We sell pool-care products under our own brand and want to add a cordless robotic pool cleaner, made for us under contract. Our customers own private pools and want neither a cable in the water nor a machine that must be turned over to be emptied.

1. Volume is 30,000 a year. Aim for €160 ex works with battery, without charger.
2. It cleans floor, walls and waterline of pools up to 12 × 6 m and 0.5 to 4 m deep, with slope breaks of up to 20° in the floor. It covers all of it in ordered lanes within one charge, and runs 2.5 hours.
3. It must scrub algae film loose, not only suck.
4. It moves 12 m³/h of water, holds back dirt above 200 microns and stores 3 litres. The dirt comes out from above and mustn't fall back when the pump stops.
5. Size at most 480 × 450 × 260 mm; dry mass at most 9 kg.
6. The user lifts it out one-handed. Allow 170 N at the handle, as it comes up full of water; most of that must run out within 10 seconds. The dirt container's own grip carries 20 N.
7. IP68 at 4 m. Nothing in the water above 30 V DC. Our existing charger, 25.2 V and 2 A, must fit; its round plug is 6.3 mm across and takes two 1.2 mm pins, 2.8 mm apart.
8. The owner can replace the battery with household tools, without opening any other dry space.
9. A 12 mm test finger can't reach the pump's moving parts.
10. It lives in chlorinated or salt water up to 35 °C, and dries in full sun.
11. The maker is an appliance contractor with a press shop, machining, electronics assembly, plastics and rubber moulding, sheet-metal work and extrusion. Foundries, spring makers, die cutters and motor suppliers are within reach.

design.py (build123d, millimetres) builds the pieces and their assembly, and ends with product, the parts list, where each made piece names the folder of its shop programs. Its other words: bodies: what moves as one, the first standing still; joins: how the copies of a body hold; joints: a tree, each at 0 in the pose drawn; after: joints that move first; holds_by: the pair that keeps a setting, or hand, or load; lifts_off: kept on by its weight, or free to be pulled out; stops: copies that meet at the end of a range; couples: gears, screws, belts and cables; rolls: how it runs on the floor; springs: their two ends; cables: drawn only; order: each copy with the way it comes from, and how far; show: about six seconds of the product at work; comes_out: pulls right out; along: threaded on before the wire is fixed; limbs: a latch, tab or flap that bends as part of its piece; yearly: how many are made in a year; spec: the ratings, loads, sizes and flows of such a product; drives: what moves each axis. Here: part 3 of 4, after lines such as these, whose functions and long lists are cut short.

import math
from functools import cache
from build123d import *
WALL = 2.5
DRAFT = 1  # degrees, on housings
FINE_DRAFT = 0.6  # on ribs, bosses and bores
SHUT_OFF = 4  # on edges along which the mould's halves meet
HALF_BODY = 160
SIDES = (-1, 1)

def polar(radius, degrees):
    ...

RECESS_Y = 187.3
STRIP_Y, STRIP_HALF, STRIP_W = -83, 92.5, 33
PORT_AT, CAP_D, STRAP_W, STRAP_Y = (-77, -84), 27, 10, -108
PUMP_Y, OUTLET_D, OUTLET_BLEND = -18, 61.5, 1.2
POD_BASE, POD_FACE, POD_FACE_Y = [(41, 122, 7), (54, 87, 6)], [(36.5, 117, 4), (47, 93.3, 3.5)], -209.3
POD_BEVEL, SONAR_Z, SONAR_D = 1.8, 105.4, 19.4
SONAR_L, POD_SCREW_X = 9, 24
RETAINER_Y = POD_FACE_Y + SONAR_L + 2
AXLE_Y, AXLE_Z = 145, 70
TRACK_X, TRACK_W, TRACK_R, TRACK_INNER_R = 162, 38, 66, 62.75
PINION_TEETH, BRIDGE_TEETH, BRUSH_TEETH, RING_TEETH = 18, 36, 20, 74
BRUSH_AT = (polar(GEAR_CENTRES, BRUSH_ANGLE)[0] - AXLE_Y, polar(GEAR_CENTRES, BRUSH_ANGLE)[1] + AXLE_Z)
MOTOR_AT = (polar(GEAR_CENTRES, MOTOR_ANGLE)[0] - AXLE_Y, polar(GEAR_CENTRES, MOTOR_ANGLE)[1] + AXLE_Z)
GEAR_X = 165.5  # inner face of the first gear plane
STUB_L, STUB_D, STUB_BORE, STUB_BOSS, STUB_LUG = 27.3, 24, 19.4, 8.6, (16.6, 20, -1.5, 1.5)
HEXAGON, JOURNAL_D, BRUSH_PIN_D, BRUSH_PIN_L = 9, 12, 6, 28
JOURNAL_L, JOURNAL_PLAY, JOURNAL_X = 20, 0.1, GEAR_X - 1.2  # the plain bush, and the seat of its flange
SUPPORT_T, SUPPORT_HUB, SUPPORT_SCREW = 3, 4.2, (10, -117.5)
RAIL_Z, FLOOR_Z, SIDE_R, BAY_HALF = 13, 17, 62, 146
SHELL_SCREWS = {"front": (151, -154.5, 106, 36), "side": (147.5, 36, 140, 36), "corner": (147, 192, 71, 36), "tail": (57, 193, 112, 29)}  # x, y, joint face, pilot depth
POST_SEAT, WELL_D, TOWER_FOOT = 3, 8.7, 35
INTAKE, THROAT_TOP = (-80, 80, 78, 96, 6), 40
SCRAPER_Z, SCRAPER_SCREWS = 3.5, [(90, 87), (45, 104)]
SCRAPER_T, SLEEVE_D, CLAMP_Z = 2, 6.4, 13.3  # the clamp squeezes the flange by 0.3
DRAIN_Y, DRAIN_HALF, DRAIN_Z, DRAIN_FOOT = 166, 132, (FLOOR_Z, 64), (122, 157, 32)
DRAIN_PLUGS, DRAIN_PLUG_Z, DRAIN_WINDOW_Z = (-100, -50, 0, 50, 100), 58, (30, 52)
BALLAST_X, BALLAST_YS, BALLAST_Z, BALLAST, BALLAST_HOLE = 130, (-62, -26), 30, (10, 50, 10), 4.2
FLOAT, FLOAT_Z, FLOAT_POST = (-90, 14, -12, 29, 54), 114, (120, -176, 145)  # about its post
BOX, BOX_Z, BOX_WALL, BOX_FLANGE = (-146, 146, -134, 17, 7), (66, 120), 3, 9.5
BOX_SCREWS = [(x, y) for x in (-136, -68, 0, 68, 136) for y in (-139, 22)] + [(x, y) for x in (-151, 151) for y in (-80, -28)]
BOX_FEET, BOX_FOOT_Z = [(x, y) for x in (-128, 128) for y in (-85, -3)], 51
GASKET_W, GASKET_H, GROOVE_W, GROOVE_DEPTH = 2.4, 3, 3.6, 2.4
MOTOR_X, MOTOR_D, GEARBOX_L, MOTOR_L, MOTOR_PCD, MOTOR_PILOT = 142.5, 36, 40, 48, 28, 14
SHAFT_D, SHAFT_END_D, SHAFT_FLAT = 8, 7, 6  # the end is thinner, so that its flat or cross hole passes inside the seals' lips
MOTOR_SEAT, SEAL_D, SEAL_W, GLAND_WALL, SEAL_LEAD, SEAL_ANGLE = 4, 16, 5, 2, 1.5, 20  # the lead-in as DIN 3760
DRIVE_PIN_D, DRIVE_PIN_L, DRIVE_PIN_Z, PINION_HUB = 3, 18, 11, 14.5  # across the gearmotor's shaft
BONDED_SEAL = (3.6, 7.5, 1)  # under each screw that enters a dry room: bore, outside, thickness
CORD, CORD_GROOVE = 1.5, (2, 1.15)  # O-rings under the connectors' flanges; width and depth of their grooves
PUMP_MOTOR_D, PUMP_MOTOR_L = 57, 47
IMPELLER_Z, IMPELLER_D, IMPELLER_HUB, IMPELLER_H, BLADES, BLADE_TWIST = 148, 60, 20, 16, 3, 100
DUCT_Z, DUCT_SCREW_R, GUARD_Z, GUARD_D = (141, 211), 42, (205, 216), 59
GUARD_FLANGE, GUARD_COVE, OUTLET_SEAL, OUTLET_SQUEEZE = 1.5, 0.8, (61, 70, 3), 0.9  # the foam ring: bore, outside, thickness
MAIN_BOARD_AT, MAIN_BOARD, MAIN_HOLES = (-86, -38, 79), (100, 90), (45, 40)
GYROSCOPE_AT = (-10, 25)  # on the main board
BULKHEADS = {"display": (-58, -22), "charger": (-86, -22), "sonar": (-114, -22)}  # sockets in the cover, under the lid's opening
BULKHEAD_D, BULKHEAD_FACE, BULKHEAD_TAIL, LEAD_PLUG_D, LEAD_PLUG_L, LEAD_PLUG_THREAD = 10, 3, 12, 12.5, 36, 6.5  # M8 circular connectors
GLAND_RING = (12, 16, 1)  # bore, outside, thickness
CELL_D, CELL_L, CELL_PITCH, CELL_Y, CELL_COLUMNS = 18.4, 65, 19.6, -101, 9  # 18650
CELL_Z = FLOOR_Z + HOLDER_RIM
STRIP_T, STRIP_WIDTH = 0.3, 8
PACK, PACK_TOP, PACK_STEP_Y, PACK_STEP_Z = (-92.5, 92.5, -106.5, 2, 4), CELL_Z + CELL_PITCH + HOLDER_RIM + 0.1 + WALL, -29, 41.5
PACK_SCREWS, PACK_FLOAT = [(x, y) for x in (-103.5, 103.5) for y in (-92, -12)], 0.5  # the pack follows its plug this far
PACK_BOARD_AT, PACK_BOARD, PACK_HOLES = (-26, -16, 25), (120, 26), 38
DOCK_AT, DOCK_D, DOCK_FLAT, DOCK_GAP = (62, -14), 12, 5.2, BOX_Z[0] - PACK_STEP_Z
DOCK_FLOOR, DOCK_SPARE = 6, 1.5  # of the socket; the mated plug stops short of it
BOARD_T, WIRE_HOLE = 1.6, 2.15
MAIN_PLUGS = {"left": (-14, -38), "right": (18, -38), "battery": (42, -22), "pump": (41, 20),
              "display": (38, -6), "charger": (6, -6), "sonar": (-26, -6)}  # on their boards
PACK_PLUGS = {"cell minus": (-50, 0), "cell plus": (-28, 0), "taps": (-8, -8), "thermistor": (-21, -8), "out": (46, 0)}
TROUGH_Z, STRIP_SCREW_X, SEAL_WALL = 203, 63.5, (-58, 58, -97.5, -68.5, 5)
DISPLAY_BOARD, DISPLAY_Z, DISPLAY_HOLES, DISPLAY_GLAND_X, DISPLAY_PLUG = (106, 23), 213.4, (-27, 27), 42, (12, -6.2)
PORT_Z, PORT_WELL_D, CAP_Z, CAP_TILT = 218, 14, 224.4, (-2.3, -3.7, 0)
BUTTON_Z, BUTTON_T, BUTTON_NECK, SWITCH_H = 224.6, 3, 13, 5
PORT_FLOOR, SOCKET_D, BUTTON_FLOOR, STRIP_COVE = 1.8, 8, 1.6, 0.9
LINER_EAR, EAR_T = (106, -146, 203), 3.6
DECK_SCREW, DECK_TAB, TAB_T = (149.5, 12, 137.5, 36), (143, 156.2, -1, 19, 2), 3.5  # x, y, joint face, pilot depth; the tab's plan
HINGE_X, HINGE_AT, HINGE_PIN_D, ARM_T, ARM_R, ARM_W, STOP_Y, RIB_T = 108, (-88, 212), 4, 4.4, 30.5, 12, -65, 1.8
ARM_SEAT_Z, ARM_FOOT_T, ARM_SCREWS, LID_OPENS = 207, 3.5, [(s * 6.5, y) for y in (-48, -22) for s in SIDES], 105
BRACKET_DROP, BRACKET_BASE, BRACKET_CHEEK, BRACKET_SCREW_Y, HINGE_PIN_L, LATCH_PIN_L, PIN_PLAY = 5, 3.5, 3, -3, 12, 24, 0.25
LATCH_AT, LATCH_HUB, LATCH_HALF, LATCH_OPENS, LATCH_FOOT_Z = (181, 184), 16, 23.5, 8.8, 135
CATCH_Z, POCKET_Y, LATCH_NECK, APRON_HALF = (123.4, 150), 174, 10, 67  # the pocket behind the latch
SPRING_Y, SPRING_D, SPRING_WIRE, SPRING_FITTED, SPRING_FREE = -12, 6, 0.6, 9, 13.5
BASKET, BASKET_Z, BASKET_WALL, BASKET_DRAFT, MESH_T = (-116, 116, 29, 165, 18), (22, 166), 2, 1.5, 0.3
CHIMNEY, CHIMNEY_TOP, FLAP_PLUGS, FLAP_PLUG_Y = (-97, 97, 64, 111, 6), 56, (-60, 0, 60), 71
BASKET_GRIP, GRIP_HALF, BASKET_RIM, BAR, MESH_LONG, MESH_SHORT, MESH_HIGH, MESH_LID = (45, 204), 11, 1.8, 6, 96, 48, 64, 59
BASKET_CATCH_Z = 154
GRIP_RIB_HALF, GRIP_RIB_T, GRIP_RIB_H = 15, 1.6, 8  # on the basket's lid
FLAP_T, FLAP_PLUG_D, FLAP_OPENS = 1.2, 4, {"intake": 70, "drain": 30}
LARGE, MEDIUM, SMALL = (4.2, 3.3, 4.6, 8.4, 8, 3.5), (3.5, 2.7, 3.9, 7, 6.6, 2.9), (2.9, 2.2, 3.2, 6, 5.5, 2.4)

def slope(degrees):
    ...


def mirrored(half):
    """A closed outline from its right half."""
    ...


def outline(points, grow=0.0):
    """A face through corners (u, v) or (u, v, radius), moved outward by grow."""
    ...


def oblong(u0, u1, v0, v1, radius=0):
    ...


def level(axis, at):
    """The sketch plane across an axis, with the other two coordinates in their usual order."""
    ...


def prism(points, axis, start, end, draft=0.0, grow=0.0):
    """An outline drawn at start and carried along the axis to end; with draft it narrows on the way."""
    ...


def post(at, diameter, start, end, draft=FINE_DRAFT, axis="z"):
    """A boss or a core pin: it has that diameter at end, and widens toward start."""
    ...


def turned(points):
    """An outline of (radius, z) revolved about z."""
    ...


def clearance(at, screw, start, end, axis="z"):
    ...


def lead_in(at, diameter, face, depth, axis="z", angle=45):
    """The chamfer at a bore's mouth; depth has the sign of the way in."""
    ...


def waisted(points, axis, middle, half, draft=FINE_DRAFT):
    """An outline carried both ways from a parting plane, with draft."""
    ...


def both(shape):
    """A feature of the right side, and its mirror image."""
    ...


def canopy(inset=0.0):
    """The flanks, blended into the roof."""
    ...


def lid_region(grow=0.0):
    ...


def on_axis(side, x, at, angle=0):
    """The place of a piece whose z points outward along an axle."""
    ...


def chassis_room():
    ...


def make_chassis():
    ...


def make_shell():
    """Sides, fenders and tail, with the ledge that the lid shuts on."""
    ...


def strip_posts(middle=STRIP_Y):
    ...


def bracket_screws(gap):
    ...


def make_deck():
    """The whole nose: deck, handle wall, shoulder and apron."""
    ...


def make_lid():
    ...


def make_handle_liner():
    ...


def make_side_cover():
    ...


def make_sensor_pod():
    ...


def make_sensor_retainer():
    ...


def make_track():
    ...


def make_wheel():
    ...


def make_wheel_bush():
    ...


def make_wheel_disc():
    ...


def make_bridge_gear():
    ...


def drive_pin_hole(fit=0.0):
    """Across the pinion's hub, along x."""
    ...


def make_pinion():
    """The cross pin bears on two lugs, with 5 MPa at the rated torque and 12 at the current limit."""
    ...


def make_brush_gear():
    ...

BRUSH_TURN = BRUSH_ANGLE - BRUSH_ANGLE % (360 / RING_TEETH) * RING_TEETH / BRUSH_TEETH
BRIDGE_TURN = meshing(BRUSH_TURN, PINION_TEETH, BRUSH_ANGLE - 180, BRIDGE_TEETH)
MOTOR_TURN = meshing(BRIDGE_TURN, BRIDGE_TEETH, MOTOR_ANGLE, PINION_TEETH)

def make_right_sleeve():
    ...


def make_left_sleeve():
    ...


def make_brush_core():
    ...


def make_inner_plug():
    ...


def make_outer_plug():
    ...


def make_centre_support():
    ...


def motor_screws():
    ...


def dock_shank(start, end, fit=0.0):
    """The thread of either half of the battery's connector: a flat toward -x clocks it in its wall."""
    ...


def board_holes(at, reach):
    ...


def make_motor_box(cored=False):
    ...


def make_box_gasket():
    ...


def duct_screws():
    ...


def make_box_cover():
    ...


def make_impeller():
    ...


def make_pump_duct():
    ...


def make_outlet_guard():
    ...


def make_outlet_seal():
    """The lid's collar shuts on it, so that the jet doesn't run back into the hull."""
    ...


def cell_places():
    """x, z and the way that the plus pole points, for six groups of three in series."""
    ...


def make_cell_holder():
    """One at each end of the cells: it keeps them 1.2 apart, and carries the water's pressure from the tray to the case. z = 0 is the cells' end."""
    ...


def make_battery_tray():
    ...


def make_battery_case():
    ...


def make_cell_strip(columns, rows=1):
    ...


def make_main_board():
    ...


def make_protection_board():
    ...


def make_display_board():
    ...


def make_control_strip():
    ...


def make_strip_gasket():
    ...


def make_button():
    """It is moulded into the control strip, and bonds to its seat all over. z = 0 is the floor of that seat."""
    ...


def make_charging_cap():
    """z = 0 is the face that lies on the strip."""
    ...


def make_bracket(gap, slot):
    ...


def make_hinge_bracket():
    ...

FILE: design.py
def above_ledge(gap):
    """All that lies that far above the shell's ledge, about the latch's pin."""
    return lid_region(-gap).moved(Location((0, -LATCH_AT[0], -LATCH_AT[1])))


def make_latch_bracket():
    """Its apron lies on the shell's ledge and fills the lid's tail, so that the pump draws no water in past the grip."""
    gap, front, neck = LATCH_HUB + 0.6, POCKET_Y - 4 - LATCH_AT[0], RECESS_Y - 1.1 - LATCH_AT[0]
    tail = canopy(WALL + 0.3).moved(Location((0, -LATCH_AT[0], -LATCH_AT[1])))
    plan = mirrored([(LATCH_HALF + 6, front, 3), (APRON_HALF, 0, 3), (APRON_HALF, 20)])
    with BuildPart() as bracket:
        add(make_bracket(gap, 0))
        add(prism(oblong(-30, 30, -30, POCKET_Y + 0.6 - LATCH_AT[0]), "z", -12, 0) - above_ledge(0.2), mode=Mode.SUBTRACT)
        add((prism(plan, "z", -12, 0) & above_ledge(0.2) & tail) - above_ledge(2.2))
        add(post((0, SPRING_Y), SPRING_D - 2 * SPRING_WIRE - 0.6, -BRACKET_DROP, 2.5 - BRACKET_DROP, 3))
        add([prism(oblong(-LATCH_NECK / 2 - 0.3, LATCH_NECK / 2 + 0.3, neck, 20), "z", -12, 0),
             *[post(at, SMALL[2], -12, 0, 0) for at in bracket_screws(gap)]], mode=Mode.SUBTRACT)
    return bracket.part


def arm_holes():
    seat = ARM_SEAT_Z - HINGE_AT[1]
    return [clearance((x, y - HINGE_AT[0]), SMALL, seat - 4, seat + 1) for x, y in ARM_SCREWS]


def make_hinge_arm():
    seat, outer = ARM_SEAT_Z - HINGE_AT[1], ARM_R + ARM_W
    half, end = ARM_SCREWS[-1][0] + 4, ARM_SCREWS[-1][1] - HINGE_AT[0] + 5
    with BuildPart() as arm:
        with BuildSketch(Plane.YZ) as neck:  # a gooseneck that swings round the deck's edge
            Circle(outer)
            Circle(ARM_R, mode=Mode.SUBTRACT)
            add(outline([(0, seat), (60, seat), (60, -60), polar(60, -LID_OPENS), (0, 0)][::-1]), mode=Mode.INTERSECT)
            add(outline([(0, 0), (0, -4.7), (ARM_R - 6, -ARM_W), (outer - 2, -ARM_W, 8), (outer, 0)]).rotate(Axis.Z, -LID_OPENS))  # its straight flank is the lid's stop
            fillet(neck.vertices().sort_by_distance(polar(ARM_R, -LID_OPENS))[0], 2.5)
            add(outline([(outer - 4, seat), (outer - 8, seat - 15), (end - 1, seat - ARM_FOOT_T - 1), (end - 1, seat)]))
            Circle(HINGE_PIN_D / 2 + 3)
        extrude(amount=ARM_T / 2, both=True, taper=DRAFT)
        add(waisted(oblong(ARM_R + 1, end, seat - ARM_FOOT_T - 0.04, seat + 0.04), "x", 0, half))  # the foot
        add([post((0, 0), HINGE_PIN_D - 0.02, -3, 3, 0, "x"), *both(lead_in((0, 0), HINGE_PIN_D, ARM_T / 2, -0.3, "x")), *arm_holes()], mode=Mode.SUBTRACT)
    return arm.part


def make_latch():
    y, z = LATCH_AT
    low, hook = LATCH_FOOT_Z - z, CATCH_Z[1] - 0.6 - z
    face = RECESS_Y + 0.4 - y
    tail = SPRING_FITTED - BRACKET_DROP
    paddle = [(face - 1.5, -16), (face + 1.3, -16), (face + 3, -26, 10), (face + 3, low + 3.4),
              (face + 4.6, low + 2.2, 1), (face + 4.2, low, 1), (face + 0.2, low, 1), (face + 0.2, hook - 7),
              (face - 2.4, hook - 1.2), (face - 2.4, hook), (face + 0.2, hook), (face + 0.2, -26, 7)]
    neck = [(1, 2), (face + 1.7, -2.4, 3), (face + 1.7, -19), (face - 0.8, -19), (face - 1.1, -3.8, 1), (1, -2)]
    with BuildPart() as latch:
        add(waisted(paddle, "x", 0, LATCH_HALF))
        add([waisted(neck, "x", 0, LATCH_NECK / 2), *both(post((0, 0), HINGE_PIN_D + 4.4, 0, LATCH_HUB / 2, axis="x"))])
        add(waisted([(-1, 1.5), (1, tail + 1), (-4, tail + 3), (SPRING_Y - 4, tail + 3), (SPRING_Y - 4, tail), (-4.5, tail)], "x", 0, 5))  # the spring bears on this tail
        add(post((0, SPRING_Y), SPRING_D - 2 * SPRING_WIRE - 0.8, tail + 1, tail - 2.5, 3))
        add([post((0, 0), HINGE_PIN_D - 0.02, -LATCH_HUB, LATCH_HUB, 0, "x"), *both(lead_in((0, 0), HINGE_PIN_D, LATCH_HUB / 2, -0.4, "x"))], mode=Mode.SUBTRACT)
    return latch.part


# ---------------------------------------------------------------- basket, flaps and trim
def basket_body(inset=0.0):
    low, high = BASKET_Z
    return prism(oblong(*BASKET), "z", high + bool(inset), low + inset, BASKET_DRAFT, -inset)


def chimney(inset=0.0):
    return prism(oblong(*CHIMNEY), "z", BASKET_Z[0] - bool(inset), CHIMNEY_TOP - inset, BASKET_DRAFT, -inset)


def basket_walls():
    """For each wall: a place on its inner face at mid height with z pointing out, half the width of its mesh, and its windows across."""
    x0, x1, y0, y1, corner = BASKET
    z = sum(BASKET_Z) / 2 - 1
    inset = BASKET_WALL + (BASKET_Z[1] + 1 - z) * slope(BASKET_DRAFT)
    walls = [((0, y0 + inset), (0, -1), MESH_LONG, 4), ((0, y1 - inset), (0, 1), MESH_LONG, 4),
             ((x0 + inset, (y0 + y1) / 2), (-1, 0), MESH_SHORT, 2), ((x1 - inset, (y0 + y1) / 2), (1, 0), MESH_SHORT, 2)]
    return [(Plane((*at, z), x_dir=(-way[1], way[0], 0), z_dir=(*way, -slope(BASKET_DRAFT))).location, half, count) for at, way, half, count in walls]


def windows(half_width, half_height, across, up, start, end):
    """Openings between bars, under a mesh of that size."""
    w, h = (2 * half_width - BAR) / across, (2 * half_height - BAR) / up
    corners = [(-half_width + BAR + i * w, -half_height + BAR + j * h) for i in range(across) for j in range(up)]
    return [prism(oblong(u, u + w - BAR, v, v + h - BAR, 2), "z", start, end, 5) for u, v in corners]


def flap_mouth():
    return prism(oblong(INTAKE[0] + 2, INTAKE[1] - 2, INTAKE[2] + 1, INTAKE[3], 5), "z", CHIMNEY_TOP - 4, CHIMNEY_TOP + 1, DRAFT)


def make_basket():
    high, middle = BASKET_Z[1], (BASKET[2] + BASKET[3]) / 2
    with BuildPart() as basket:
        add([basket_body(), prism(oblong(*BASKET), "z", high, high - WALL, DRAFT, BASKET_RIM)])
        add([r for y in (-7, 0, 7) for r in both(prism(oblong(BASKET[1] - 1.5, BASKET[1] + BASKET_RIM - 0.1, middle + y - 1, middle + y + 1),
                                                       "z", high - 2, BASKET_CATCH_Z, FINE_DRAFT))])  # for the lid's hooks
        add([basket_body(BASKET_WALL) - chimney(), chimney(BASKET_WALL)], mode=Mode.SUBTRACT)
        add([flap_mouth(), *[post((x, FLAP_PLUG_Y), FLAP_PLUG_D, CHIMNEY_TOP - 3, CHIMNEY_TOP + 1) for x in FLAP_PLUGS]], mode=Mode.SUBTRACT)
        add([place * w for place, half, count in basket_walls() for w in windows(half, MESH_HIGH, count, 2, 3, -1)], mode=Mode.SUBTRACT)
    return basket.part


def make_mesh(half_width, half_height):
    with BuildPart() as mesh:
        with BuildSketch():
            RectangleRounded(2 * half_width, 2 * half_height, 3)
        extrude(amount=-MESH_T)
    return mesh.part


def hook_plan(grow=0.0):
    """The right hook narrows toward its tip."""
    middle, edge = (BASKET[2] + BASKET[3]) / 2, BASKET[1] + BASKET_RIM
    return prism(oblong(edge - 2.6, edge + 6, middle - 11, middle + 11), "z", BASKET_Z[1] + 3, BASKET_CATCH_Z - 6, SHUT_OFF, grow)


def hook_window():
    """Over the right hook's barb."""
    return hook_plan(0.05) & prism(oblong(0, BASKET[1] + BASKET_RIM + 0.2, *BASKET[2:4]), "z", BASKET_Z[1] + 3, BASKET_CATCH_Z - 0.3, FINE_DRAFT, 0.16)


def grip_body(inset=0.0, grow=0.0):
    """The grip is a strap that narrows toward its top; with inset, the room under it."""
    (half, top), high, middle = BASKET_GRIP, BASKET_Z[1], (BASKET[2] + BASKET[3]) / 2
    arch = mirrored([(half + 6 - inset, high + (0 if inset else 1) - inset), (half - inset, top - inset, 8 - inset)])
    return prism(arch, "y", *BASKET[2:4]) & prism(oblong(-70, 70, middle - GRIP_HALF, middle + GRIP_HALF), "z", high - 4, top + 1, SHUT_OFF, grow)


def grip_rib(reach):
    """It runs round the grip and over both hooks, and carries the full basket from them to the grip."""
    top, middle = BASKET_Z[1] + BASKET_WALL, (BASKET[2] + BASKET[3]) / 2
    plan = oblong(-reach, reach, middle - GRIP_RIB_HALF, middle + GRIP_RIB_HALF, 3)
    return prism(plan, "z", top, top + GRIP_RIB_H, DRAFT) - prism(plan, "z", top, top + GRIP_RIB_H, -DRAFT, -GRIP_RIB_T)


def make_basket_lid():
    """One sheet of mesh lies under all its windows, the one under the grip too."""
    high, middle, edge = BASKET_Z[1], (BASKET[2] + BASKET[3]) / 2, BASKET[1] + BASKET_RIM + 0.2
    catch, row = BASKET_CATCH_Z - 0.3, (MESH_LID - GRIP_HALF) / 2
    with BuildPart() as lid:
        add(prism(oblong(*BASKET), "z", high, high + BASKET_WALL, DRAFT, BASKET_RIM))
        add(prism(oblong(*BASKET), "z", high, high - 5, 3, -BASKET_WALL - 0.2) - prism(oblong(*BASKET), "z", high - 6, high, DRAFT, -BASKET_WALL - 1.8))  # spigot in the basket's mouth
        add(both(prism(oblong(edge - 3, edge + 2.2, middle - 16, middle + 16), "z", high, high + BASKET_WALL)))
        hook = prism([(edge - 1.2, high + 1), (edge + 1.9, high + 1), (edge + 1.5, catch - 4), (edge + 0.6, catch - 4), (edge - 1.2, catch - 0.6)], "y", *BASKET[2:4])
        add([*both((hook & hook_plan()).solid()), grip_body(), grip_rib(edge + 2)])
        add([grip_body(3.5, 0.05), *both(hook_window().solid())], mode=Mode.SUBTRACT)
        with Locations(*[(0, middle + s * (GRIP_HALF + row), high) for s in SIDES]):
            add(windows(MESH_LONG, row, 4, 1, 3, -0.01), mode=Mode.SUBTRACT)
    return lid.part


def flap_plug(wall):
    """A barbed stud that is pulled through a wall; it points to -z."""
    r = FLAP_PLUG_D / 2
    return turned([(0, 0.1), (r, 0.1), (r, -wall), (r + 0.7, -wall), (r + 0.7, -wall - 0.5), (r - 0.8, -wall - 2.6), (0, -wall - 2.6)])


def make_flap(half, length, plugs, wall):
    """It lies on z = 0 and is held along y = 0."""
    with BuildPart() as flap:
        with BuildSketch():
            add(outline(oblong(-half, half, -4.5, length, 3)))
        extrude(amount=FLAP_T)
        with Locations(*[(x, 0) for x in plugs]):
            add(flap_plug(wall))
    return flap.part


def make_intake_flap():
    return make_flap(INTAKE[1] + 3, INTAKE[3] + 5 - FLAP_PLUG_Y, FLAP_PLUGS, BASKET_WALL)


def make_drain_flap():
    return make_flap(DRAIN_HALF - 5, DRAIN_PLUG_Z - DRAIN_WINDOW_Z[0] + 3, DRAIN_PLUGS, WALL)


def drain_foot_holes():
    x, y, z = DRAIN_FOOT
    return both(clearance((x, y), MEDIUM, z - 1, z + 4))


def make_drain_frame():
    (low, high), (x, y, z) = DRAIN_Z, DRAIN_FOOT
    tail_x, tail_y = SHELL_SCREWS["tail"][:2]
    with BuildPart() as frame:
        with BuildSketch(level("y", DRAIN_Y)):
            add(outline(oblong(-DRAIN_HALF, DRAIN_HALF, low, high + WALL, 1)))
            with Locations((0, sum(DRAIN_WINDOW_Z) / 2)):
                with GridLocations(28, 0, 8, 1):
                    RectangleRounded(24, DRAIN_WINDOW_Z[1] - DRAIN_WINDOW_Z[0], 3, mode=Mode.SUBTRACT)
            with Locations(*[(u, DRAIN_PLUG_Z) for u in DRAIN_PLUGS]):
                Circle(FLAP_PLUG_D / 2, mode=Mode.SUBTRACT)
        extrude(amount=-WALL)
        shelf = prism(oblong(-DRAIN_HALF - 3, DRAIN_HALF + 3, high, high + WALL), "y", DRAIN_Y, 202, FINE_DRAFT)  # it lies on the chamber's end walls
        add(shelf.cut(*both(prism([(tail_x - 6.9, 205), (tail_x - 6.65, tail_y - 6.7, 6.4), (tail_x + 6.65, tail_y - 6.7, 6.4), (tail_x + 6.9, 205)],
                                  "z", high - 1, high + 4))))
        add(chassis_room().moved(Location((0, -0.25, 0.2))), mode=Mode.INTERSECT)  # it follows the floor and the tail, so that the pump draws no water round it
        add(both(prism(oblong(x - 6, x + 6, z - 0.2, z + WALL + 0.2), "y", DRAIN_Y, y - 5, FINE_DRAFT) & prism(oblong(0, 140, 140, 170), "z", z, z + WALL)))
        add(drain_foot_holes(), mode=Mode.SUBTRACT)
    return frame.part


def scraper_flange(grow, hole):
    """A band behind and beside the intake, that far from it."""
    x0, x1, y0, y1, _ = INTAKE
    with BuildSketch() as flange:
        add(outline(oblong(x0 - 16, x1 + 16, y0 - 2, y1 + 15, 4)))
        add(outline(oblong(x0, x1, y0 - 9, y1, 5), grow), mode=Mode.SUBTRACT)
        with Locations(*[(s * x, y) for x, y in SCRAPER_SCREWS for s in SIDES]):
            Circle(hole / 2, mode=Mode.SUBTRACT)
    return flange.sketch


def make_scraper_clamp():
    """Its sleeves reach through the rubber, so that the screws tighten on solid plastic."""
    with BuildPart() as clamp:
        with BuildSketch(Plane.XY.offset(CLAMP_Z + SCRAPER_T)):
            add(scraper_flange(2.3, MEDIUM[2]))
        extrude(amount=-SCRAPER_T)
        add([sleeve for at in SCRAPER_SCREWS for sleeve in both(post(at, SLEEVE_D, CLAMP_Z + 1, FLOOR_Z))])
        add([hole for at in SCRAPER_SCREWS for hole in both(clearance(at, MEDIUM, FLOOR_Z + 1, CLAMP_Z - 1))], mode=Mode.SUBTRACT)
    return clamp.part


def make_scraper():
    x0, x1, y0, y1, _ = INTAKE
    with BuildPart() as scraper:
        with BuildSketch(Plane.XY.offset(FLOOR_Z)):
            add(scraper_flange(0, SLEEVE_D + 0.3))
        extrude(amount=-SCRAPER_T)
        with BuildSketch(Plane.XY.offset(FLOOR_Z)):  # the blade, behind and beside the intake
            add(outline(oblong(x0 - 2, x1 + 2, y0 - 9, y1 + 2, 7)))
            add(outline(oblong(x0, x1, y0 - 9, y1, 5)), mode=Mode.SUBTRACT)
            add(outline(oblong(x0 - 5, x1 + 5, y0 - 12, y0 - 2)), mode=Mode.SUBTRACT)
        extrude(amount=SCRAPER_Z - FLOOR_Z)
    return scraper.part


def make_float():
    *plan, height = FLOAT
    with BuildPart() as block:
        add(waisted(oblong(*plan, 11), "z", 0, height / 2, DRAFT))
        add([post((0, 0), WELL_D + 3.9, s * (height / 2 + 1), 0, DRAFT) for s in SIDES], mode=Mode.SUBTRACT)
    return block.part


def make_ballast():
    width, length, thickness = BALLAST
    with BuildPart() as bar:
        with BuildSketch():
            Rectangle(width, length)
            with GridLocations(0, BALLAST_YS[1] - BALLAST_YS[0], 1, 2):
                Circle(BALLAST_HOLE / 2, mode=Mode.SUBTRACT)
        extrude(amount=thickness)
    return bar.part


# ---------------------------------------------------------------- bought parts, modelled simply
def make_turned(section):
    with BuildPart() as part:
        with BuildSketch(Plane.XZ):
            add(outline(section))
        revolve(axis=Axis.Z)
    return part.part


def make_ring(bore, outside, width):
    return make_turned(oblong(bore / 2, outside / 2, 0, width))


def make_screw(thread, length, head, height, point):
    with BuildPart() as screw:
        add(turned([(0, -length), (thread / 2 - point / 2, -length), (thread / 2, point - length),
                    (thread / 2, 0), (head / 2, 0), (head / 2, height, 0.45 * height), (0, height)]))
        with BuildSketch(Plane.XY.offset(height)):
            with PolarLocations(0, 2, 0, 180):
                Rectangle(0.55 * head, 0.2 * thread)
        extrude(amount=-0.6 * height, mode=Mode.SUBTRACT)
    return screw.part


def make_tapping_screw(size, length):
    return make_screw(size[0], length, size[4], size[5], 0.8 * size[0])


def make_nut(thread, across, height):
    with BuildPart() as nut:
        with BuildSketch():
            RegularPolygon(across / 2, 6, major_radius=False)
            Circle(thread / 2, mode=Mode.SUBTRACT)
        extrude(amount=height)
    return nut.part


def make_lock_nut():  # ISO 10511 M4
    with BuildPart() as nut:
        add([make_nut(4, 7, 3.2), turned([(2, 3.2), (3.3, 3.2), (3.3, 5, 0.8), (2, 5)])])
    return nut.part


def make_grooved_pin(diameter, length):  # ISO 8742; the three raised grooves on its middle third aren't drawn
    r, c = diameter / 2, diameter / 10
    return make_turned([(0, 0), (r - c, 0), (r, c), (r, length - c), (r - c, length), (0, length)])


def motor_case(pilot_d, pilot_h, section):
    """The face lies on z = 0, with a pilot and four M3 on a circle of 28."""
    rim = [(pilot_d / 2 - 1.3, pilot_h - 0.5), (pilot_d / 2 - 1.3, pilot_h), (pilot_d / 2, pilot_h), (pilot_d / 2, 0)]
    with BuildPart() as case:
        add(turned([(SHAFT_D / 2 + 0.1, pilot_h - 0.5), *rim, *section, (0, section[-1][1]), (0, -20), (SHAFT_D / 2 + 0.1, -20)]))
        add([post(at, 3, 0, -8, 0) for at in motor_screws()], mode=Mode.SUBTRACT)
    return case.part


def make_gearmotor():
    r, end = MOTOR_D / 2, -GEARBOX_L - MOTOR_L
    return motor_case(MOTOR_PILOT, 2, [(r, 0, 0.5), (r, 0.5 - GEARBOX_L), (r - 0.6, -GEARBOX_L), (r - 0.1, -0.5 - GEARBOX_L),
                                            (r - 0.1, end + 8), (r - 1.5, end + 8), (r - 1.5, end, 2), (6, end)])


def make_pump_motor():
    r, end = PUMP_MOTOR_D / 2, -PUMP_MOTOR_L
    return motor_case(MOTOR_PILOT, 2, [(r, 0, 2), (r, -9), (r - 0.7, -9), (r - 0.7, end + 9), (r, end + 9), (r, end, 2), (6, end)])


def shaft_blank(step, end):
    """A cone leads the seals' lips from the thin end onto the shaft."""
    r, thin = SHAFT_D / 2, SHAFT_END_D / 2
    return turned([(0, -20), (r, -20), (r, step), (thin, step + (r - thin) / slope(SEAL_ANGLE)), (thin, end - 0.4), (thin - 0.4, end), (0, end)])


def make_gearmotor_shaft():
    face = GEAR_X - MOTOR_X
    with BuildPart() as shaft:
        add(shaft_blank(face - 3, face + PINION_HUB + 0.5))
        add(drive_pin_hole().moved(Location((0, 0, face))), mode=Mode.SUBTRACT)
    return shaft.part


def make_pump_shaft():
    end = PUMP_SHOULDER + IMPELLER_H - 0.5
    with BuildPart() as shaft:
        add([shaft_blank(PUMP_SHOULDER - 10, end), post((0, 0), 4, end, end + 10, 0)])
        add(prism(oblong(SHAFT_FLAT - SHAFT_END_D / 2, SHAFT_D, -SHAFT_D, SHAFT_D), "z", PUMP_SHOULDER, end + 1), mode=Mode.SUBTRACT)
    return shaft.part


def make_o_ring(bore):
    with BuildPart() as o_ring:
        Torus((bore + CORD) / 2, CORD / 2)
    return o_ring.part


def cord_groove(bore, way):
    """In a flange that bears on z = 0 and lies that way from it."""
    return turned(oblong(bore / 2, bore / 2 + CORD_GROOVE[0], 0, way * CORD_GROOVE[1]))


def make_shaft_seal():  # 8 x 16 x 5, type A
    r, R = SHAFT_D / 2, SEAL_D / 2
    return make_turned([(r + 1.1, 0), (R - 0.3, 0), (R, 0.5), (R, SEAL_W), (R - 1.1, SEAL_W), (R - 1.1, 1.4),
                        (r + 1.7, 1.4), (r + 1.9, SEAL_W - 0.3), (r + 0.9, SEAL_W - 0.3), (r, 3.8), (r, 3.4), (r + 1, 1.4)])


def make_plain_bush():  # 12 x 14 x 20, flange 20
    r, end = JOURNAL_D / 2, 1 - JOURNAL_L
    return make_turned([(r, 0.6), (r + 0.4, 1), (r + 4, 1), (r + 4, 0), (r + 1, 0), (r + 1, end + 0.8), (r + 0.7, end), (r, end)])


def make_gland():  # M12 x 1.5
    with BuildPart() as gland:
        add([make_nut(5, 15, 3.5), turned([(2.5, -8), (6, -8), (6, 5.5), (8.3, 5.5), (8.3, 22, 5), (2.5, 22)])])
    return gland.part


def make_charging_socket():  # M8 x 0.75
    """It goes in from below with its lead; z = 0 is the floor of its well."""
    r, seat = SOCKET_D / 2, -PORT_FLOOR
    with BuildPart() as socket:
        add(turned([(0, -16), (3.2, -16), (3.2, seat - 2.5), (7, seat - 2.5), (7, seat), (r, seat), (r, 2.4), (3.2, 2.4), (3.2, -3), (0, -3)]))
        with Locations((0, 0, seat)):
            add(cord_groove(SOCKET_D, -1), mode=Mode.SUBTRACT)
        add(both(post((1.4, 0), 1.2, -3, 1, 0)))
    return socket.part


def make_ring_nut():  # M8 x 0.75
    with BuildPart() as nut:
        add(make_ring(8, 11, 2.4))
        add(both(prism(oblong(4.6, 6, -0.6, 0.6), "z", 1.2, 3)), mode=Mode.SUBTRACT)
    return nut.part


def make_bulkhead():  # takes an M8 x 1 plug; its contacts and key aren't drawn
    r, floor = BULKHEAD_D / 2, BULKHEAD_FACE - LEAD_PLUG_THREAD - 0.5
    with BuildPart() as socket:
        add([turned([(0, -BULKHEAD_TAIL), (r, -BULKHEAD_TAIL), (r, BULKHEAD_FACE), (4, BULKHEAD_FACE), (4, floor), (0, floor)]), make_nut(8, 16, BULKHEAD_FACE)])
        add(cord_groove(BULKHEAD_D, 1), mode=Mode.SUBTRACT)
    return socket.part


def make_lead_plug():  # M8 x 1, moulded on its lead; z = 0 is the socket's face
    r = LEAD_PLUG_D / 2
    return make_turned([(0, -LEAD_PLUG_THREAD), (3.6, -LEAD_PLUG_THREAD), (4, 0.4 - LEAD_PLUG_THREAD), (4, 0), (r, 0, 0.5), (r, 9, 0.5), (5, 9),
                        (5, LEAD_PLUG_L - 12), (3.3, LEAD_PLUG_L), (0, LEAD_PLUG_L)])


def make_dock_plug():
    """On the battery; it points to +z, and a pointed key rib sets the poles."""
    tip = DOCK_GAP - DOCK_FLOOR - DOCK_SPARE
    with BuildPart() as plug:
        add([dock_shank(-10, 0), turned([(0, 0), (9.5, 0), (9.5, 3), (6, 3), (6, tip - 1), (5, tip), (0, tip)]),
             prism(mirrored([(1, 3), (1, tip - 3), (0.3, tip - 1)]), "x", 5, 7)])
        add(cord_groove(DOCK_D + 1, 1), mode=Mode.SUBTRACT)
    return plug.part


def make_dock_socket():
    """Under the motor box; it opens to -z, and its keyway leaves the plug 4 degrees each way."""
    with BuildPart() as socket:
        add([dock_shank(0, 10), turned([(0, 0), (9.5, 0), (9.5, -17), (7.3, -17), (6.05, -15.5), (6.05, -DOCK_FLOOR), (0, -DOCK_FLOOR)])])
        add([prism(oblong(5, 7.2, -1.5, 1.5), "z", -17, -DOCK_FLOOR), cord_groove(DOCK_D + 1, -1)], mode=Mode.SUBTRACT)
    return socket.part


def make_thermistor():
    """A film on a cell's can, about the cell's axis."""
    with BuildPart() as film:
        add(make_ring(CELL_D + 0.1, CELL_D + 1.3, 16) & prism([(0, 0), polar(20, 30), polar(20, 60)], "z", 0, 16))
    return film.part


def make_transducer():
    r = SONAR_D / 2
    return make_turned([(0, SONAR_L), (r, SONAR_L, 0.5), (r, 0), (r + 1.5, 0), (r + 1.5, -2), (0, -2)])


def make_cell():  # 18650
    r = CELL_D / 2
    return make_turned([(0, 0), (r, 0, 0.5), (r, CELL_L - 1.2, 0.5), (3.3, CELL_L - 1.2), (3.3, CELL_L), (0, CELL_L)])


def make_switch():
    with BuildPart() as switch:
        Box(6, 6, 3.5, align=(Align.CENTER, Align.CENTER, Align.MIN))
        add([post((0, 0), 3.5, 3, SWITCH_H, 0), *[prism(oblong(-4.5, 4.5, y - 0.35, y + 0.35), "z", 0, 0.3) for y in (-2.25, 2.25)]])
    return switch.part


def make_gyroscope():
    with BuildPart() as chip:
        Box(3, 2.5, 0.9, align=(Align.CENTER, Align.CENTER, Align.MIN))
    return chip.part


def make_latch_spring():  # the room that its coils take
    return make_ring(SPRING_D - 2 * SPRING_WIRE, SPRING_D, SPRING_FITTED)


# ---------------------------------------------------------------- places
UP, DOWN, FRONT, REAR, LEFT, RIGHT = (0, 0, 1), (0, 0, -1), (0, -1, 0), (0, 1, 0), (-1, 0, 0), (1, 0, 0)
AXLES = [(s, (u * AXLE_Y, AXLE_Z)) for s in SIDES for u in SIDES]
COVER_TOP = BOX_Z[1] + BOX_WALL
PUMP_SHOULDER = IMPELLER_Z - 1 - BOX_Z[1]
IMPELLER_TOP = IMPELLER_Z + IMPELLER_H + 1
UNDER_TROUGH = TROUGH_Z - 2.2
HINGES = [Location((s * HINGE_X, *HINGE_AT)) for s in SIDES]
LATCH = Location((0, *LATCH_AT))


def facing(point, way):
    """The place of a piece whose z points that way."""
    return Plane(point, z_dir=way).location


def pairs(points):
    return [(s * x, *rest) for x, *rest in points for s in SIDES]


def cell_strip(side, columns, rows):
    """The place of a strip on the front or rear ends of the cells between two columns and two rows."""
    x, z = (sum(columns) / 2 - CELL_COLUMNS // 2) * CELL_PITCH, CELL_Z + sum(rows) / 2 * CELL_PITCH
    return Plane((x, CELL_Y + CELL_L * (side > 0), z), x_dir=(1, 0, 0), z_dir=(0, side, 0)).location


def bracket_seats(place, gap):
    return [place * facing((x, y, -BRACKET_DROP - BRACKET_BASE), DOWN) for x, y in bracket_screws(gap)]


POST_WASHERS = [facing((*at, UNDER_TROUGH), DOWN) for at in strip_posts()]
SCREWS = {  # size: where they go: their places
    LARGE: {
        "wheels": [on_axis(s, HALF_BODY + STUB_L + WALL, at) for s, at in AXLES],
        "motor box": [facing((*at, BOX_FOOT_Z - POST_SEAT), DOWN) for at in BOX_FEET],
        "shell": [facing((x, y, z - POST_SEAT), DOWN) for x, y, z, _ in pairs(SHELL_SCREWS.values())],
        "deck": [facing((x, y, z - TAB_T), DOWN) for x, y, z, _ in pairs([DECK_SCREW])]},
    MEDIUM: {
        "box cover": [Location((*at, COVER_TOP)) for at in BOX_SCREWS],
        "duct": [Location((*at, DUCT_Z[0] + WALL)) for at in duct_screws()],
        "battery": [facing((*at, FLOOR_Z - WALL), DOWN) for at in PACK_SCREWS],
        "scraper": [facing((*at, CLAMP_Z), DOWN) for at in pairs(SCRAPER_SCREWS)],
        "support": [facing((*at, FLOOR_Z - WALL), DOWN) for at in pairs([SUPPORT_SCREW])],
        "drain": [Location((x, y, z + WALL)) for x, y, z in pairs([DRAIN_FOOT])],
        "liner": [facing((x, y, z - EAR_T), DOWN) for x, y, z in pairs([LINER_EAR])],
        "strip": [facing((s * STRIP_SCREW_X, STRIP_Y, UNDER_TROUGH), DOWN) for s in SIDES]},
    SMALL: {
        "main board": [Location((*at, MAIN_BOARD_AT[2] + BOARD_T)) for at in board_holes(MAIN_BOARD_AT, MAIN_HOLES)],
        "protection board": [Location(Vector(PACK_BOARD_AT) + (s * PACK_HOLES, 0, BOARD_T)) for s in SIDES],
        "display board": [facing((x, STRIP_Y, DISPLAY_Z), DOWN) for x in DISPLAY_HOLES],
        "sensor": [facing((s * POD_SCREW_X, RETAINER_Y + WALL, SONAR_Z), REAR) for s in SIDES],
        "hinges": [seat for place in HINGES for seat in bracket_seats(place, ARM_T + 0.6)],
        "arms": [facing((*at, ARM_SEAT_Z - ARM_FOOT_T), DOWN) for at in pairs([(HINGE_X + x, y) for x, y in ARM_SCREWS])],
        "latch": bracket_seats(LATCH, LATCH_HUB + 0.6),
        "strip": [place * Location((0, 0, BONDED_SEAL[2])) for place in POST_WASHERS]},
}
MOTOR_FACES = [*[on_axis(s, MOTOR_X + MOTOR_SEAT, MOTOR_AT) for s in SIDES], Location((0, PUMP_Y, COVER_TOP))]
MOTOR_SCREWS = [face * Location(at) for face in MOTOR_FACES for at in motor_screws()]
SEALS = [on_axis(s, MOTOR_X + WALL + k * SEAL_W, MOTOR_AT) for s in SIDES for k in (1, 2)]
SEALS += [Location((0, PUMP_Y, BOX_Z[1] + WALL + k * SEAL_W)) for k in (0, 1)]
BULKHEAD_SEATS = {name: Location((*at, COVER_TOP)) for name, at in BULKHEADS.items()}
GLAND_SEAT = facing((DISPLAY_GLAND_X, STRIP_Y, UNDER_TROUGH), DOWN)
DOCK_SEATS = [facing((*DOCK_AT, BOX_Z[0]), DOWN), Location((*DOCK_AT, PACK_STEP_Z))]
GLAND_NUTS = [Location((DISPLAY_GLAND_X, STRIP_Y, TROUGH_Z)), Location((*DOCK_AT, BOX_Z[0] + BOX_WALL)), facing((*DOCK_AT, PACK_STEP_Z - WALL), DOWN)]
IN_GROOVE, ON_BULKHEAD = Location((0, 0, CORD_GROOVE[1] / 2)), Location((0, 0, BULKHEAD_FACE))
HOLDERS = [Plane((0, y, CELL_Z + CELL_PITCH / 2), x_dir=RIGHT, z_dir=way).location for y, way in ((CELL_Y, REAR), (CELL_Y + CELL_L, FRONT))]
THERMISTOR_Y = CELL_Y + CELL_L / 2 + 8  # on the middle cell of the lower layer


def screws(size):
    return [place for places in SCREWS[size].values() for place in places]


if __name__ == "__main__":
    track, wheel, wheel_bush, wheel_disc, side_cover = make_track(), make_wheel(), make_wheel_bush(), make_wheel_disc(), make_side_cover()
    pinion, drive_pin, bridge_gear, brush_gear, plain_bush = make_pinion(), make_grooved_pin(DRIVE_PIN_D, DRIVE_PIN_L), make_bridge_gear(), make_brush_gear(), make_plain_bush()
    brush_core, inner_plug, outer_plug = make_brush_core(), make_inner_plug(), make_outer_plug()
    gearmotor, gearmotor_shaft = make_gearmotor(), make_gearmotor_shaft()
    inner_ring, outer_ring, shaft_seal = make_ring(SHAFT_D, 10.6, SEAL_W), make_ring(10.6, SEAL_D, SEAL_W), make_shaft_seal()
    bulkhead, bulkhead_nut, lead_plug = make_bulkhead(), make_nut(BULKHEAD_D, 16, 5), make_lead_plug()
    bulkhead_ring, dock_ring, gland_nut = make_o_ring(BULKHEAD_D), make_o_ring(DOCK_D + 1), make_nut(12, 18, 6)
    cell_holder, cell, long_strip, end_strip = make_cell_holder(), make_cell(), make_cell_strip(6), make_cell_strip(3)
    hinge_bracket, hinge_arm, hinge_pin = make_hinge_bracket(), make_hinge_arm(), make_grooved_pin(HINGE_PIN_D, HINGE_PIN_L)

    long_mesh, short_mesh = make_mesh(MESH_LONG, MESH_HIGH), make_mesh(MESH_SHORT, MESH_HIGH)
    block, ballast, long_screw = make_float(), make_ballast(), make_tapping_screw(MEDIUM, 19)
    large_screw, medium_screw, small_screw = make_tapping_screw(LARGE, 16), make_tapping_screw(MEDIUM, 13), make_tapping_screw(SMALL, 9.5)
    motor_screw, sealing_washer = make_screw(3, 10, 5.6, 2.4, 0.4), make_ring(*BONDED_SEAL)
    assembly = Compound(children=[
        Location() * make_chassis(),  # Chassis-1
        Location() * make_shell(),  # Shell-1
        Location() * make_deck(),  # Deck-1
        Location() * make_lid(),  # Lid-1
        Location() * make_handle_liner(),  # Handle liner-1
        *[on_axis(s, HALF_BODY, (0, AXLE_Z), 90 - 90 * s) * side_cover for s in SIDES],  # Side cover
        Location() * make_sensor_pod(),  # Sensor pod-1
        facing((0, POD_FACE_Y + SONAR_L, SONAR_Z), FRONT) * make_transducer(),  # Transducer-1
        Location() * make_sensor_retainer(),  # Sensor retainer-1
        *[on_axis(s, TRACK_X, (0, AXLE_Z)) * track for s in SIDES],  # Track
        *[on_axis(s, GEAR_X, at) * wheel for s, at in AXLES],  # Wheel
        *[on_axis(s, HALF_BODY, at) * wheel_bush for s, at in AXLES],  # Wheel bush
        *[on_axis(s, HALF_BODY + STUB_L, at) * wheel_disc for s, at in AXLES],  # Wheel disc
        *[on_axis(s, GEAR_X, MOTOR_AT, MOTOR_TURN) * pinion for s in SIDES],  # Pinion
        *[on_axis(s, GEAR_X, MOTOR_AT, MOTOR_TURN) * facing((-DRIVE_PIN_L / 2, 0, DRIVE_PIN_Z), RIGHT) * drive_pin for s in SIDES],  # Drive pin
        *[on_axis(s, GEAR_X, (-AXLE_Y, AXLE_Z), BRIDGE_TURN) * bridge_gear for s in SIDES],  # Bridge gear
        *[on_axis(s, GEAR_X, BRUSH_AT, BRUSH_TURN) * brush_gear for s in SIDES],  # Brush gear
        *[on_axis(s, JOURNAL_X, BRUSH_AT) * plain_bush for s in SIDES],  # Plain bush
        on_axis(-1, 0, BRUSH_AT, BRUSH_TURN) * make_left_sleeve(),  # Left brush sleeve-1
        on_axis(1, 0, BRUSH_AT, BRUSH_TURN) * make_right_sleeve(),  # Right brush sleeve-1
        *[on_axis(s, 0, BRUSH_AT, BRUSH_TURN) * brush_core for s in SIDES],  # Brush core
        *[on_axis(s, 0, BRUSH_AT, BRUSH_TURN) * inner_plug for s in SIDES],  # Inner plug
        *[on_axis(s, 0, BRUSH_AT, BRUSH_TURN) * outer_plug for s in SIDES],  # Outer plug
        Location() * make_centre_support(),  # Centre support-1
        on_axis(1, -BRUSH_PIN_L / 2, BRUSH_AT) * make_grooved_pin(BRUSH_PIN_D, BRUSH_PIN_L),  # Brush pin-1
        Location() * make_motor_box(),  # Motor box-1
        Location((0, 0, BOX_Z[1] - GROOVE_DEPTH)) * make_box_gasket(),  # Box gasket-1
        Location() * make_box_cover(),  # Box cover-1
        *[on_axis(s, MOTOR_X, MOTOR_AT) * gearmotor for s in SIDES],  # Gearmotor
        *[on_axis(s, MOTOR_X, MOTOR_AT, MOTOR_TURN) * gearmotor_shaft for s in SIDES],  # Gearmotor shaft
        *[on_axis(s, MOTOR_X + WALL, MOTOR_AT) * inner_ring for s in SIDES],  # Bearing inner ring
        *[on_axis(s, MOTOR_X + WALL, MOTOR_AT) * outer_ring for s in SIDES],  # Bearing outer ring
        *[place * shaft_seal for place in SEALS],  # Shaft seal
        Location((0, PUMP_Y, BOX_Z[1])) * make_pump_motor(),  # Pump motor-1
        Location((0, PUMP_Y, BOX_Z[1])) * make_pump_shaft(),  # Pump shaft-1
        *[place * sealing_washer for place in MOTOR_SCREWS + POST_WASHERS],  # Sealing washer
        *[place * Location((0, 0, BONDED_SEAL[2])) * motor_screw for place in MOTOR_SCREWS],  # Motor screw
        Location((0, PUMP_Y, IMPELLER_Z)) * make_impeller(),  # Impeller-1
        Location((0, PUMP_Y, IMPELLER_TOP)) * make_ring(4.3, 9, 0.8),  # Impeller washer-1
        Location((0, PUMP_Y, IMPELLER_TOP + 0.8)) * make_lock_nut(),  # Impeller nut-1
        Location((0, PUMP_Y, 0)) * make_pump_duct(),  # Pump duct-1
        Location((0, PUMP_Y, GUARD_Z[0])) * make_outlet_guard(),  # Outlet guard-1
        Location((0, PUMP_Y, DUCT_Z[1] + GUARD_FLANGE)) * make_outlet_seal(),  # Outlet seal-1
        Location(MAIN_BOARD_AT) * make_main_board(),  # Main board-1
        Location(MAIN_BOARD_AT) * Location((*GYROSCOPE_AT, BOARD_T)) * make_gyroscope(),  # Gyroscope-1
        BULKHEAD_SEATS["display"] * bulkhead,  # Display bulkhead-1
        BULKHEAD_SEATS["charger"] * bulkhead,  # Charger bulkhead-1
        BULKHEAD_SEATS["sonar"] * bulkhead,  # Sonar bulkhead-1
        *[place * IN_GROOVE * bulkhead_ring for place in BULKHEAD_SEATS.values()],  # Bulkhead O-ring
        *[facing((*at, BOX_Z[1]), DOWN) * bulkhead_nut for at in BULKHEADS.values()],  # Bulkhead nut
        BULKHEAD_SEATS["display"] * ON_BULKHEAD * lead_plug,  # Display plug-1
        BULKHEAD_SEATS["charger"] * ON_BULKHEAD * lead_plug,  # Charger plug-1
        BULKHEAD_SEATS["sonar"] * ON_BULKHEAD * lead_plug,  # Sonar plug-1
        GLAND_SEAT * Location((0, 0, -0.1 * GLAND_RING[2])) * make_ring(*GLAND_RING),  # Gland ring-1
        GLAND_SEAT * Location((0, 0, 0.8 * GLAND_RING[2])) * make_gland(),  # Cable gland-1
        *[place * gland_nut for place in GLAND_NUTS],  # Gland nut
        Location((*DOCK_AT, BOX_Z[0])) * make_dock_socket(),  # Battery socket-1
        Location((*DOCK_AT, PACK_STEP_Z)) * make_dock_plug(),  # Battery plug-1
        *[place * IN_GROOVE * dock_ring for place in DOCK_SEATS],  # Dock O-ring
        Location() * make_battery_tray(),  # Battery tray-1
        Location() * make_battery_case(),  # Battery case-1
        *[facing((x, CELL_Y + CELL_L * (way < 0), z), (0, way, 0)) * cell for x, z, way in cell_places()],  # Cell
        *[place * cell_holder for place in HOLDERS],  # Cell holder
        Plane((0, THERMISTOR_Y, CELL_Z), x_dir=RIGHT, z_dir=FRONT).location * make_thermistor(),  # Thermistor-1
        *[cell_strip(*place) * long_strip for place in ((-1, (0, 5), (0, 0)), (1, (3, 8), (0, 0)), (1, (3, 8), (1, 1)), (-1, (0, 5), (1, 1)))],  # Long cell strip
        *[cell_strip(1, (0, 2), (row, row)) * end_strip for row in (0, 1)],  # End cell strip
        cell_strip(-1, (6, 8), (0, 1)) * make_cell_strip(3, 2),  # Cross cell strip-1
        Location(PACK_BOARD_AT) * make_protection_board(),  # Protection board-1
        Location() * make_control_strip(),  # Control strip-1
        Location((0, 0, TROUGH_Z)) * make_strip_gasket(),  # Strip gasket-1
        Location((0, STRIP_Y, DISPLAY_Z)) * make_display_board(),  # Display board-1
        Location((0, STRIP_Y, DISPLAY_Z + BOARD_T)) * make_switch(),  # Switch-1
        Location((0, STRIP_Y, BUTTON_Z)) * make_button(),  # Button-1
        Location((*PORT_AT, PORT_Z)) * make_charging_socket(),  # Charging socket-1
        facing((*PORT_AT, PORT_Z - PORT_FLOOR), DOWN) * IN_GROOVE * make_o_ring(SOCKET_D),  # Socket O-ring-1
        Location((*PORT_AT, PORT_Z)) * make_ring_nut(),  # Socket nut-1
        Location((*PORT_AT, CAP_Z), CAP_TILT) * make_charging_cap(),  # Charging cap-1
        *[place * hinge_bracket for place in HINGES],  # Hinge bracket
        *[place * hinge_arm for place in HINGES],  # Hinge arm
        *[place * facing((-HINGE_PIN_L / 2, 0, 0), RIGHT) * hinge_pin for place in HINGES],  # Hinge pin
        LATCH * make_latch_bracket(),  # Latch bracket-1
        LATCH * make_latch(),  # Latch-1
        LATCH * facing((-LATCH_PIN_L / 2, 0, 0), RIGHT) * make_grooved_pin(HINGE_PIN_D, LATCH_PIN_L),  # Latch pin-1
        LATCH * Location((0, SPRING_Y, -BRACKET_DROP)) * make_latch_spring(),  # Latch spring-1
        Location() * make_basket(),  # Basket-1
        Location() * make_basket_lid(),  # Basket lid-1
        *[place * long_mesh for place, _, _ in basket_walls()[:2]],  # Long mesh
        *[place * short_mesh for place, _, _ in basket_walls()[2:]],  # Short mesh
        Location((0, (BASKET[2] + BASKET[3]) / 2, BASKET_Z[1])) * make_mesh(MESH_LONG, MESH_LID),  # Lid mesh-1
        Location((0, FLAP_PLUG_Y, CHIMNEY_TOP)) * make_intake_flap(),  # Intake flap-1
        Location() * make_drain_frame(),  # Drain frame-1
        Location((0, DRAIN_Y + WALL, DRAIN_PLUG_Z), (-90, 0, 0)) * make_drain_flap(),  # Drain flap-1
        Location() * make_scraper(),  # Scraper-1
        Location() * make_scraper_clamp(),  # Scraper clamp-1
        *[Location((s * FLOAT_POST[0], FLOAT_POST[1], FLOAT_Z), (0, 90 - 90 * s, 0)) * block for s in SIDES],  # Float
        *[Location((s * BALLAST_X, sum(BALLAST_YS) / 2, BALLAST_Z)) * ballast for s in SIDES],  # Ballast bar
        *[Location((*at, BALLAST_Z + BALLAST[2])) * long_screw for at in pairs([(BALLAST_X, y) for y in BALLAST_YS])],  # Ballast screw
        *[place * large_screw for place in screws(LARGE)],  # Large screw
        *[place * medium_screw for place in screws(MEDIUM)],  # Medium screw
        *[place * small_screw for place in screws(SMALL)],  # Small screw
    ])


# ---------------------------------------------------------------- the product
def copies(name, *numbers):
    return [f"{name}-{k}" for k in numbers]


def screwed(size, where):
    """The names of the screws in one place."""
    names = [key for key, places in SCREWS[size].items() for _ in places]
    return [f"{ {LARGE: 'Large', MEDIUM: 'Medium', SMALL: 'Small'}[size]} screw-{k + 1}" for k, key in enumerate(names) if key == where]


def put(names, way=None, travel=40, **more):
    return {"put": [names] if isinstance(names, str) else names, **({"from": way, "travel": travel} if way else {}), **more}


def group(name, *steps):
    return {"group": name, "steps": list(steps)}


def made(name, material, finish, **more):
    return {name: {"folder": name.lower().replace(" ", "_"), "material": material, "finish": finish, **more}}


def stainless(name):
    return {"bought": name, "material": "stainless steel 316", "finish": "stainless steel"}


def grooved_pin(diameter, length):
    return {**stainless(f"centre-grooved pin ISO 8742 {diameter} x {length}, A4"), "grams": round(0.0062 * diameter ** 2 * length, 1)}


def tapped(diameter, pitch, start, end, at=(0, 0), male=False):
    return {"male": male, "d": diameter, "pitch": pitch, "from": [*at, start], "to": [*at, end]}


def main_plug(name):
    return (MAIN_BOARD_AT[0] + MAIN_PLUGS[name][0], MAIN_BOARD_AT[1] + MAIN_PLUGS[name][1], MAIN_BOARD_AT[2] + BOARD_T + 1)


def pack_plug(name, along=0, height=BOARD_T):
    return (PACK_BOARD_AT[0] + PACK_PLUGS[name][0] + along, PACK_BOARD_AT[1] + PACK_PLUGS[name][1], PACK_BOARD_AT[2] + height)


def cell_tap(pin, channel, row):
    """A sense wire from a front strip, through the channel between four cells, to the protection board."""
    x, z = channel * CELL_PITCH, CELL_Z + CELL_PITCH / 2
    plug = pack_plug("taps", 2 * pin - 6)
    return cable(0.8, "white rubber", ((x, CELL_Y - STRIP_T - 0.4, CELL_Z + row * CELL_PITCH), (UP, DOWN)[row]), ((x, CELL_Y + 6, z), REAR),
                 ((x, CELL_Y + CELL_L, z), REAR), (((x + plug[0]) / 2, STRIP_BACK + 5, z - 2), (plug[0] - x, 2, -1)),
                 ((plug[0], plug[1] - 3, z - 5), REAR), (plug, DOWN))


def cable(diameter, finish, *points):
    return {"d": diameter, "finish": finish, "through": [["chassis", list(point), list(way)] for point, way in points]}


def pigtail(name):
    """From a socket in the box cover to the main board, in a loop that lets the cover be held 100 above the box."""
    (x, y), (u, v, _), z = BULKHEADS[name], main_plug(name), BOX_Z[1] - 20
    lane, turn = x - 20, (u - x + 20) / 2
    return cable(2.6, "white rubber", ((x, y, COVER_TOP - BULKHEAD_TAIL), DOWN), ((x, y + 11, z), REAR), ((x, y + 20, z), REAR), ((x - 10, y + 30, z), LEFT),
                 ((lane, y + 20, z), FRONT), ((lane, v - 11, z), FRONT), ((lane + turn, v - 11 - turn, z - 2), RIGHT), ((u, v - 11, z - 5), REAR), (main_plug(name), DOWN))


def from_plug(name):
    """Out of a plug on the box cover, and over toward the nose."""
    x, y = BULKHEADS[name]
    top = COVER_TOP + BULKHEAD_FACE + LEAD_PLUG_L
    return [((x, y, top), UP), ((x, y - 16, top + 16), FRONT)]


def connector(name, poles):
    """A socket in the box cover and its plug; each pair has its own number of poles, so that no two leads can be swapped."""
    common, floor = {"material": "PA6", "finish": DARK}, BULKHEAD_FACE - LEAD_PLUG_THREAD - 0.5
    return {f"{name} bulkhead": {"bought": f"sealed panel socket M8, {poles} poles, keyed, 30 V 3 A, IP68, with a 180 mm pigtail", **common, "grams": 8,
                                 "threads": [tapped(BULKHEAD_D, 0.75, 0, -BULKHEAD_TAIL, male=True), tapped(8, 1, BULKHEAD_FACE, floor)]},
            f"{name} plug": {"bought": f"moulded cable plug M8, {poles} poles, keyed, 30 V 3 A, IP68", **common, "grams": 7,
                             "threads": [tapped(8, 1, 0, -LEAD_PLUG_THREAD, male=True)]}}


BODY, SATIN, DARK, LIGHT, BLACK, MESH = "#26333e plastic", "#222c35 plastic", "#1c1f22 plastic", "#c4c6c8 rubber", "black rubber", "#6d7378 fabric"
# Both kinds of motor are ordered with the shaft and pilot that are drawn here.
GEARMOTOR = "brushless geared motor 36 mm, 24 V 12 W, 110 rpm, 0.8 N m, with Hall sensors"
PUMP_MOTOR = "brushless motor 57 mm, 24 V 50 W, 2500 rpm, 0.15 N m, with Hall sensors"
MOTOR_THREADS = [tapped(3, 0.5, 0, -8, at) for at in motor_screws()]
WHEEL_RATIO = RING_TEETH / BRUSH_TEETH  # the pinion and the brush gear's inner section have equal teeth
HANDS = [("left", -1, 1), ("right", 1, 2)]  # name, side, number of its copies
CELLS = copies("Cell", *range(1, 2 * CELL_COLUMNS + 1))
PIECES = {
    **made("Chassis", "ASA", BODY), **made("Shell", "ASA", BODY), **made("Deck", "ASA", BODY), **made("Lid", "ASA", BODY),
    **made("Handle liner", "ASA", SATIN), **made("Side cover", "ASA", BODY), **made("Sensor pod", "ASA", BODY), **made("Sensor retainer", "ABS", DARK),
    **made("Track", "TPU", LIGHT), **made("Wheel", "acetal (POM)", DARK),
    **made("Wheel bush", "HDPE", DARK), **made("Wheel disc", "acetal (POM)", DARK),
    **made("Pinion", "acetal (POM)", DARK), **made("Bridge gear", "acetal (POM)", DARK), **made("Brush gear", "acetal (POM)", DARK),
    **made("Left brush sleeve", "rubber EPDM", LIGHT), **made("Right brush sleeve", "rubber EPDM", LIGHT), **made("Brush core", "ABS", DARK),
    **made("Inner plug", "acetal (POM)", DARK), **made("Outer plug", "acetal (POM)", DARK), **made("Centre support", "acetal (POM)", DARK),
    **made("Motor box", "PBT-GF30", DARK), **made("Box cover", "PBT-GF30", DARK), **made("Box gasket", "silicone", "#b5482f rubber"),
    **made("Impeller", "PBT-GF30", DARK), **made("Pump duct", "ASA", DARK), **made("Outlet guard", "ASA", DARK), **made("Outlet seal", "foam", "black foam"),
    **made("Battery tray", "ABS V0", DARK), **made("Battery case", "ABS V0", DARK), **made("Cell holder", "ABS V0", DARK),
    **made("Long cell strip", "steel DC01", "nickel"), **made("End cell strip", "steel DC01", "nickel"), **made("Cross cell strip", "steel DC01", "nickel"),  # plated at the mill
    **made("Main board", "FR4", "green"), **made("Protection board", "FR4", "green"), **made("Display board", "FR4", "green"),
    **made("Control strip", "PC", "#2a2c2f translucent plastic"), **made("Strip gasket", "silicone", BLACK),
    **made("Button", "TPE", "#9bd121 rubber"), **made("Charging cap", "rubber EPDM", BLACK),
    **made("Hinge bracket", "acetal (POM)", DARK), **made("Hinge arm", "PBT-GF30", DARK),
    **made("Latch bracket", "acetal (POM)", DARK), **made("Latch", "acetal (POM)", SATIN),
    **made("Latch spring", "stainless steel 304", "stainless steel"),
    **made("Basket", "PP", "#3b4046 plastic"), **made("Basket lid", "PP", "#3b4046 plastic"),
    **made("Long mesh", "fabric", MESH), **made("Short mesh", "fabric", MESH), **made("Lid mesh", "fabric", MESH),  # woven polyester
    **made("Intake flap", "silicone", LIGHT), **made("Drain frame", "ABS", DARK),
    **made("Drain flap", "rubber EPDM", BLACK), **made("Scraper", "rubber EPDM", BLACK),
    **made("Scraper clamp", "ABS", DARK), **made("Float", "foam", "white foam"), **made("Ballast bar", "stainless steel 316", "stainless steel"),  # the foam is closed-cell
    "Gearmotor": {"bought": GEARMOTOR, "material": "steel", "finish": "steel", "grams": 340, "threads": MOTOR_THREADS},
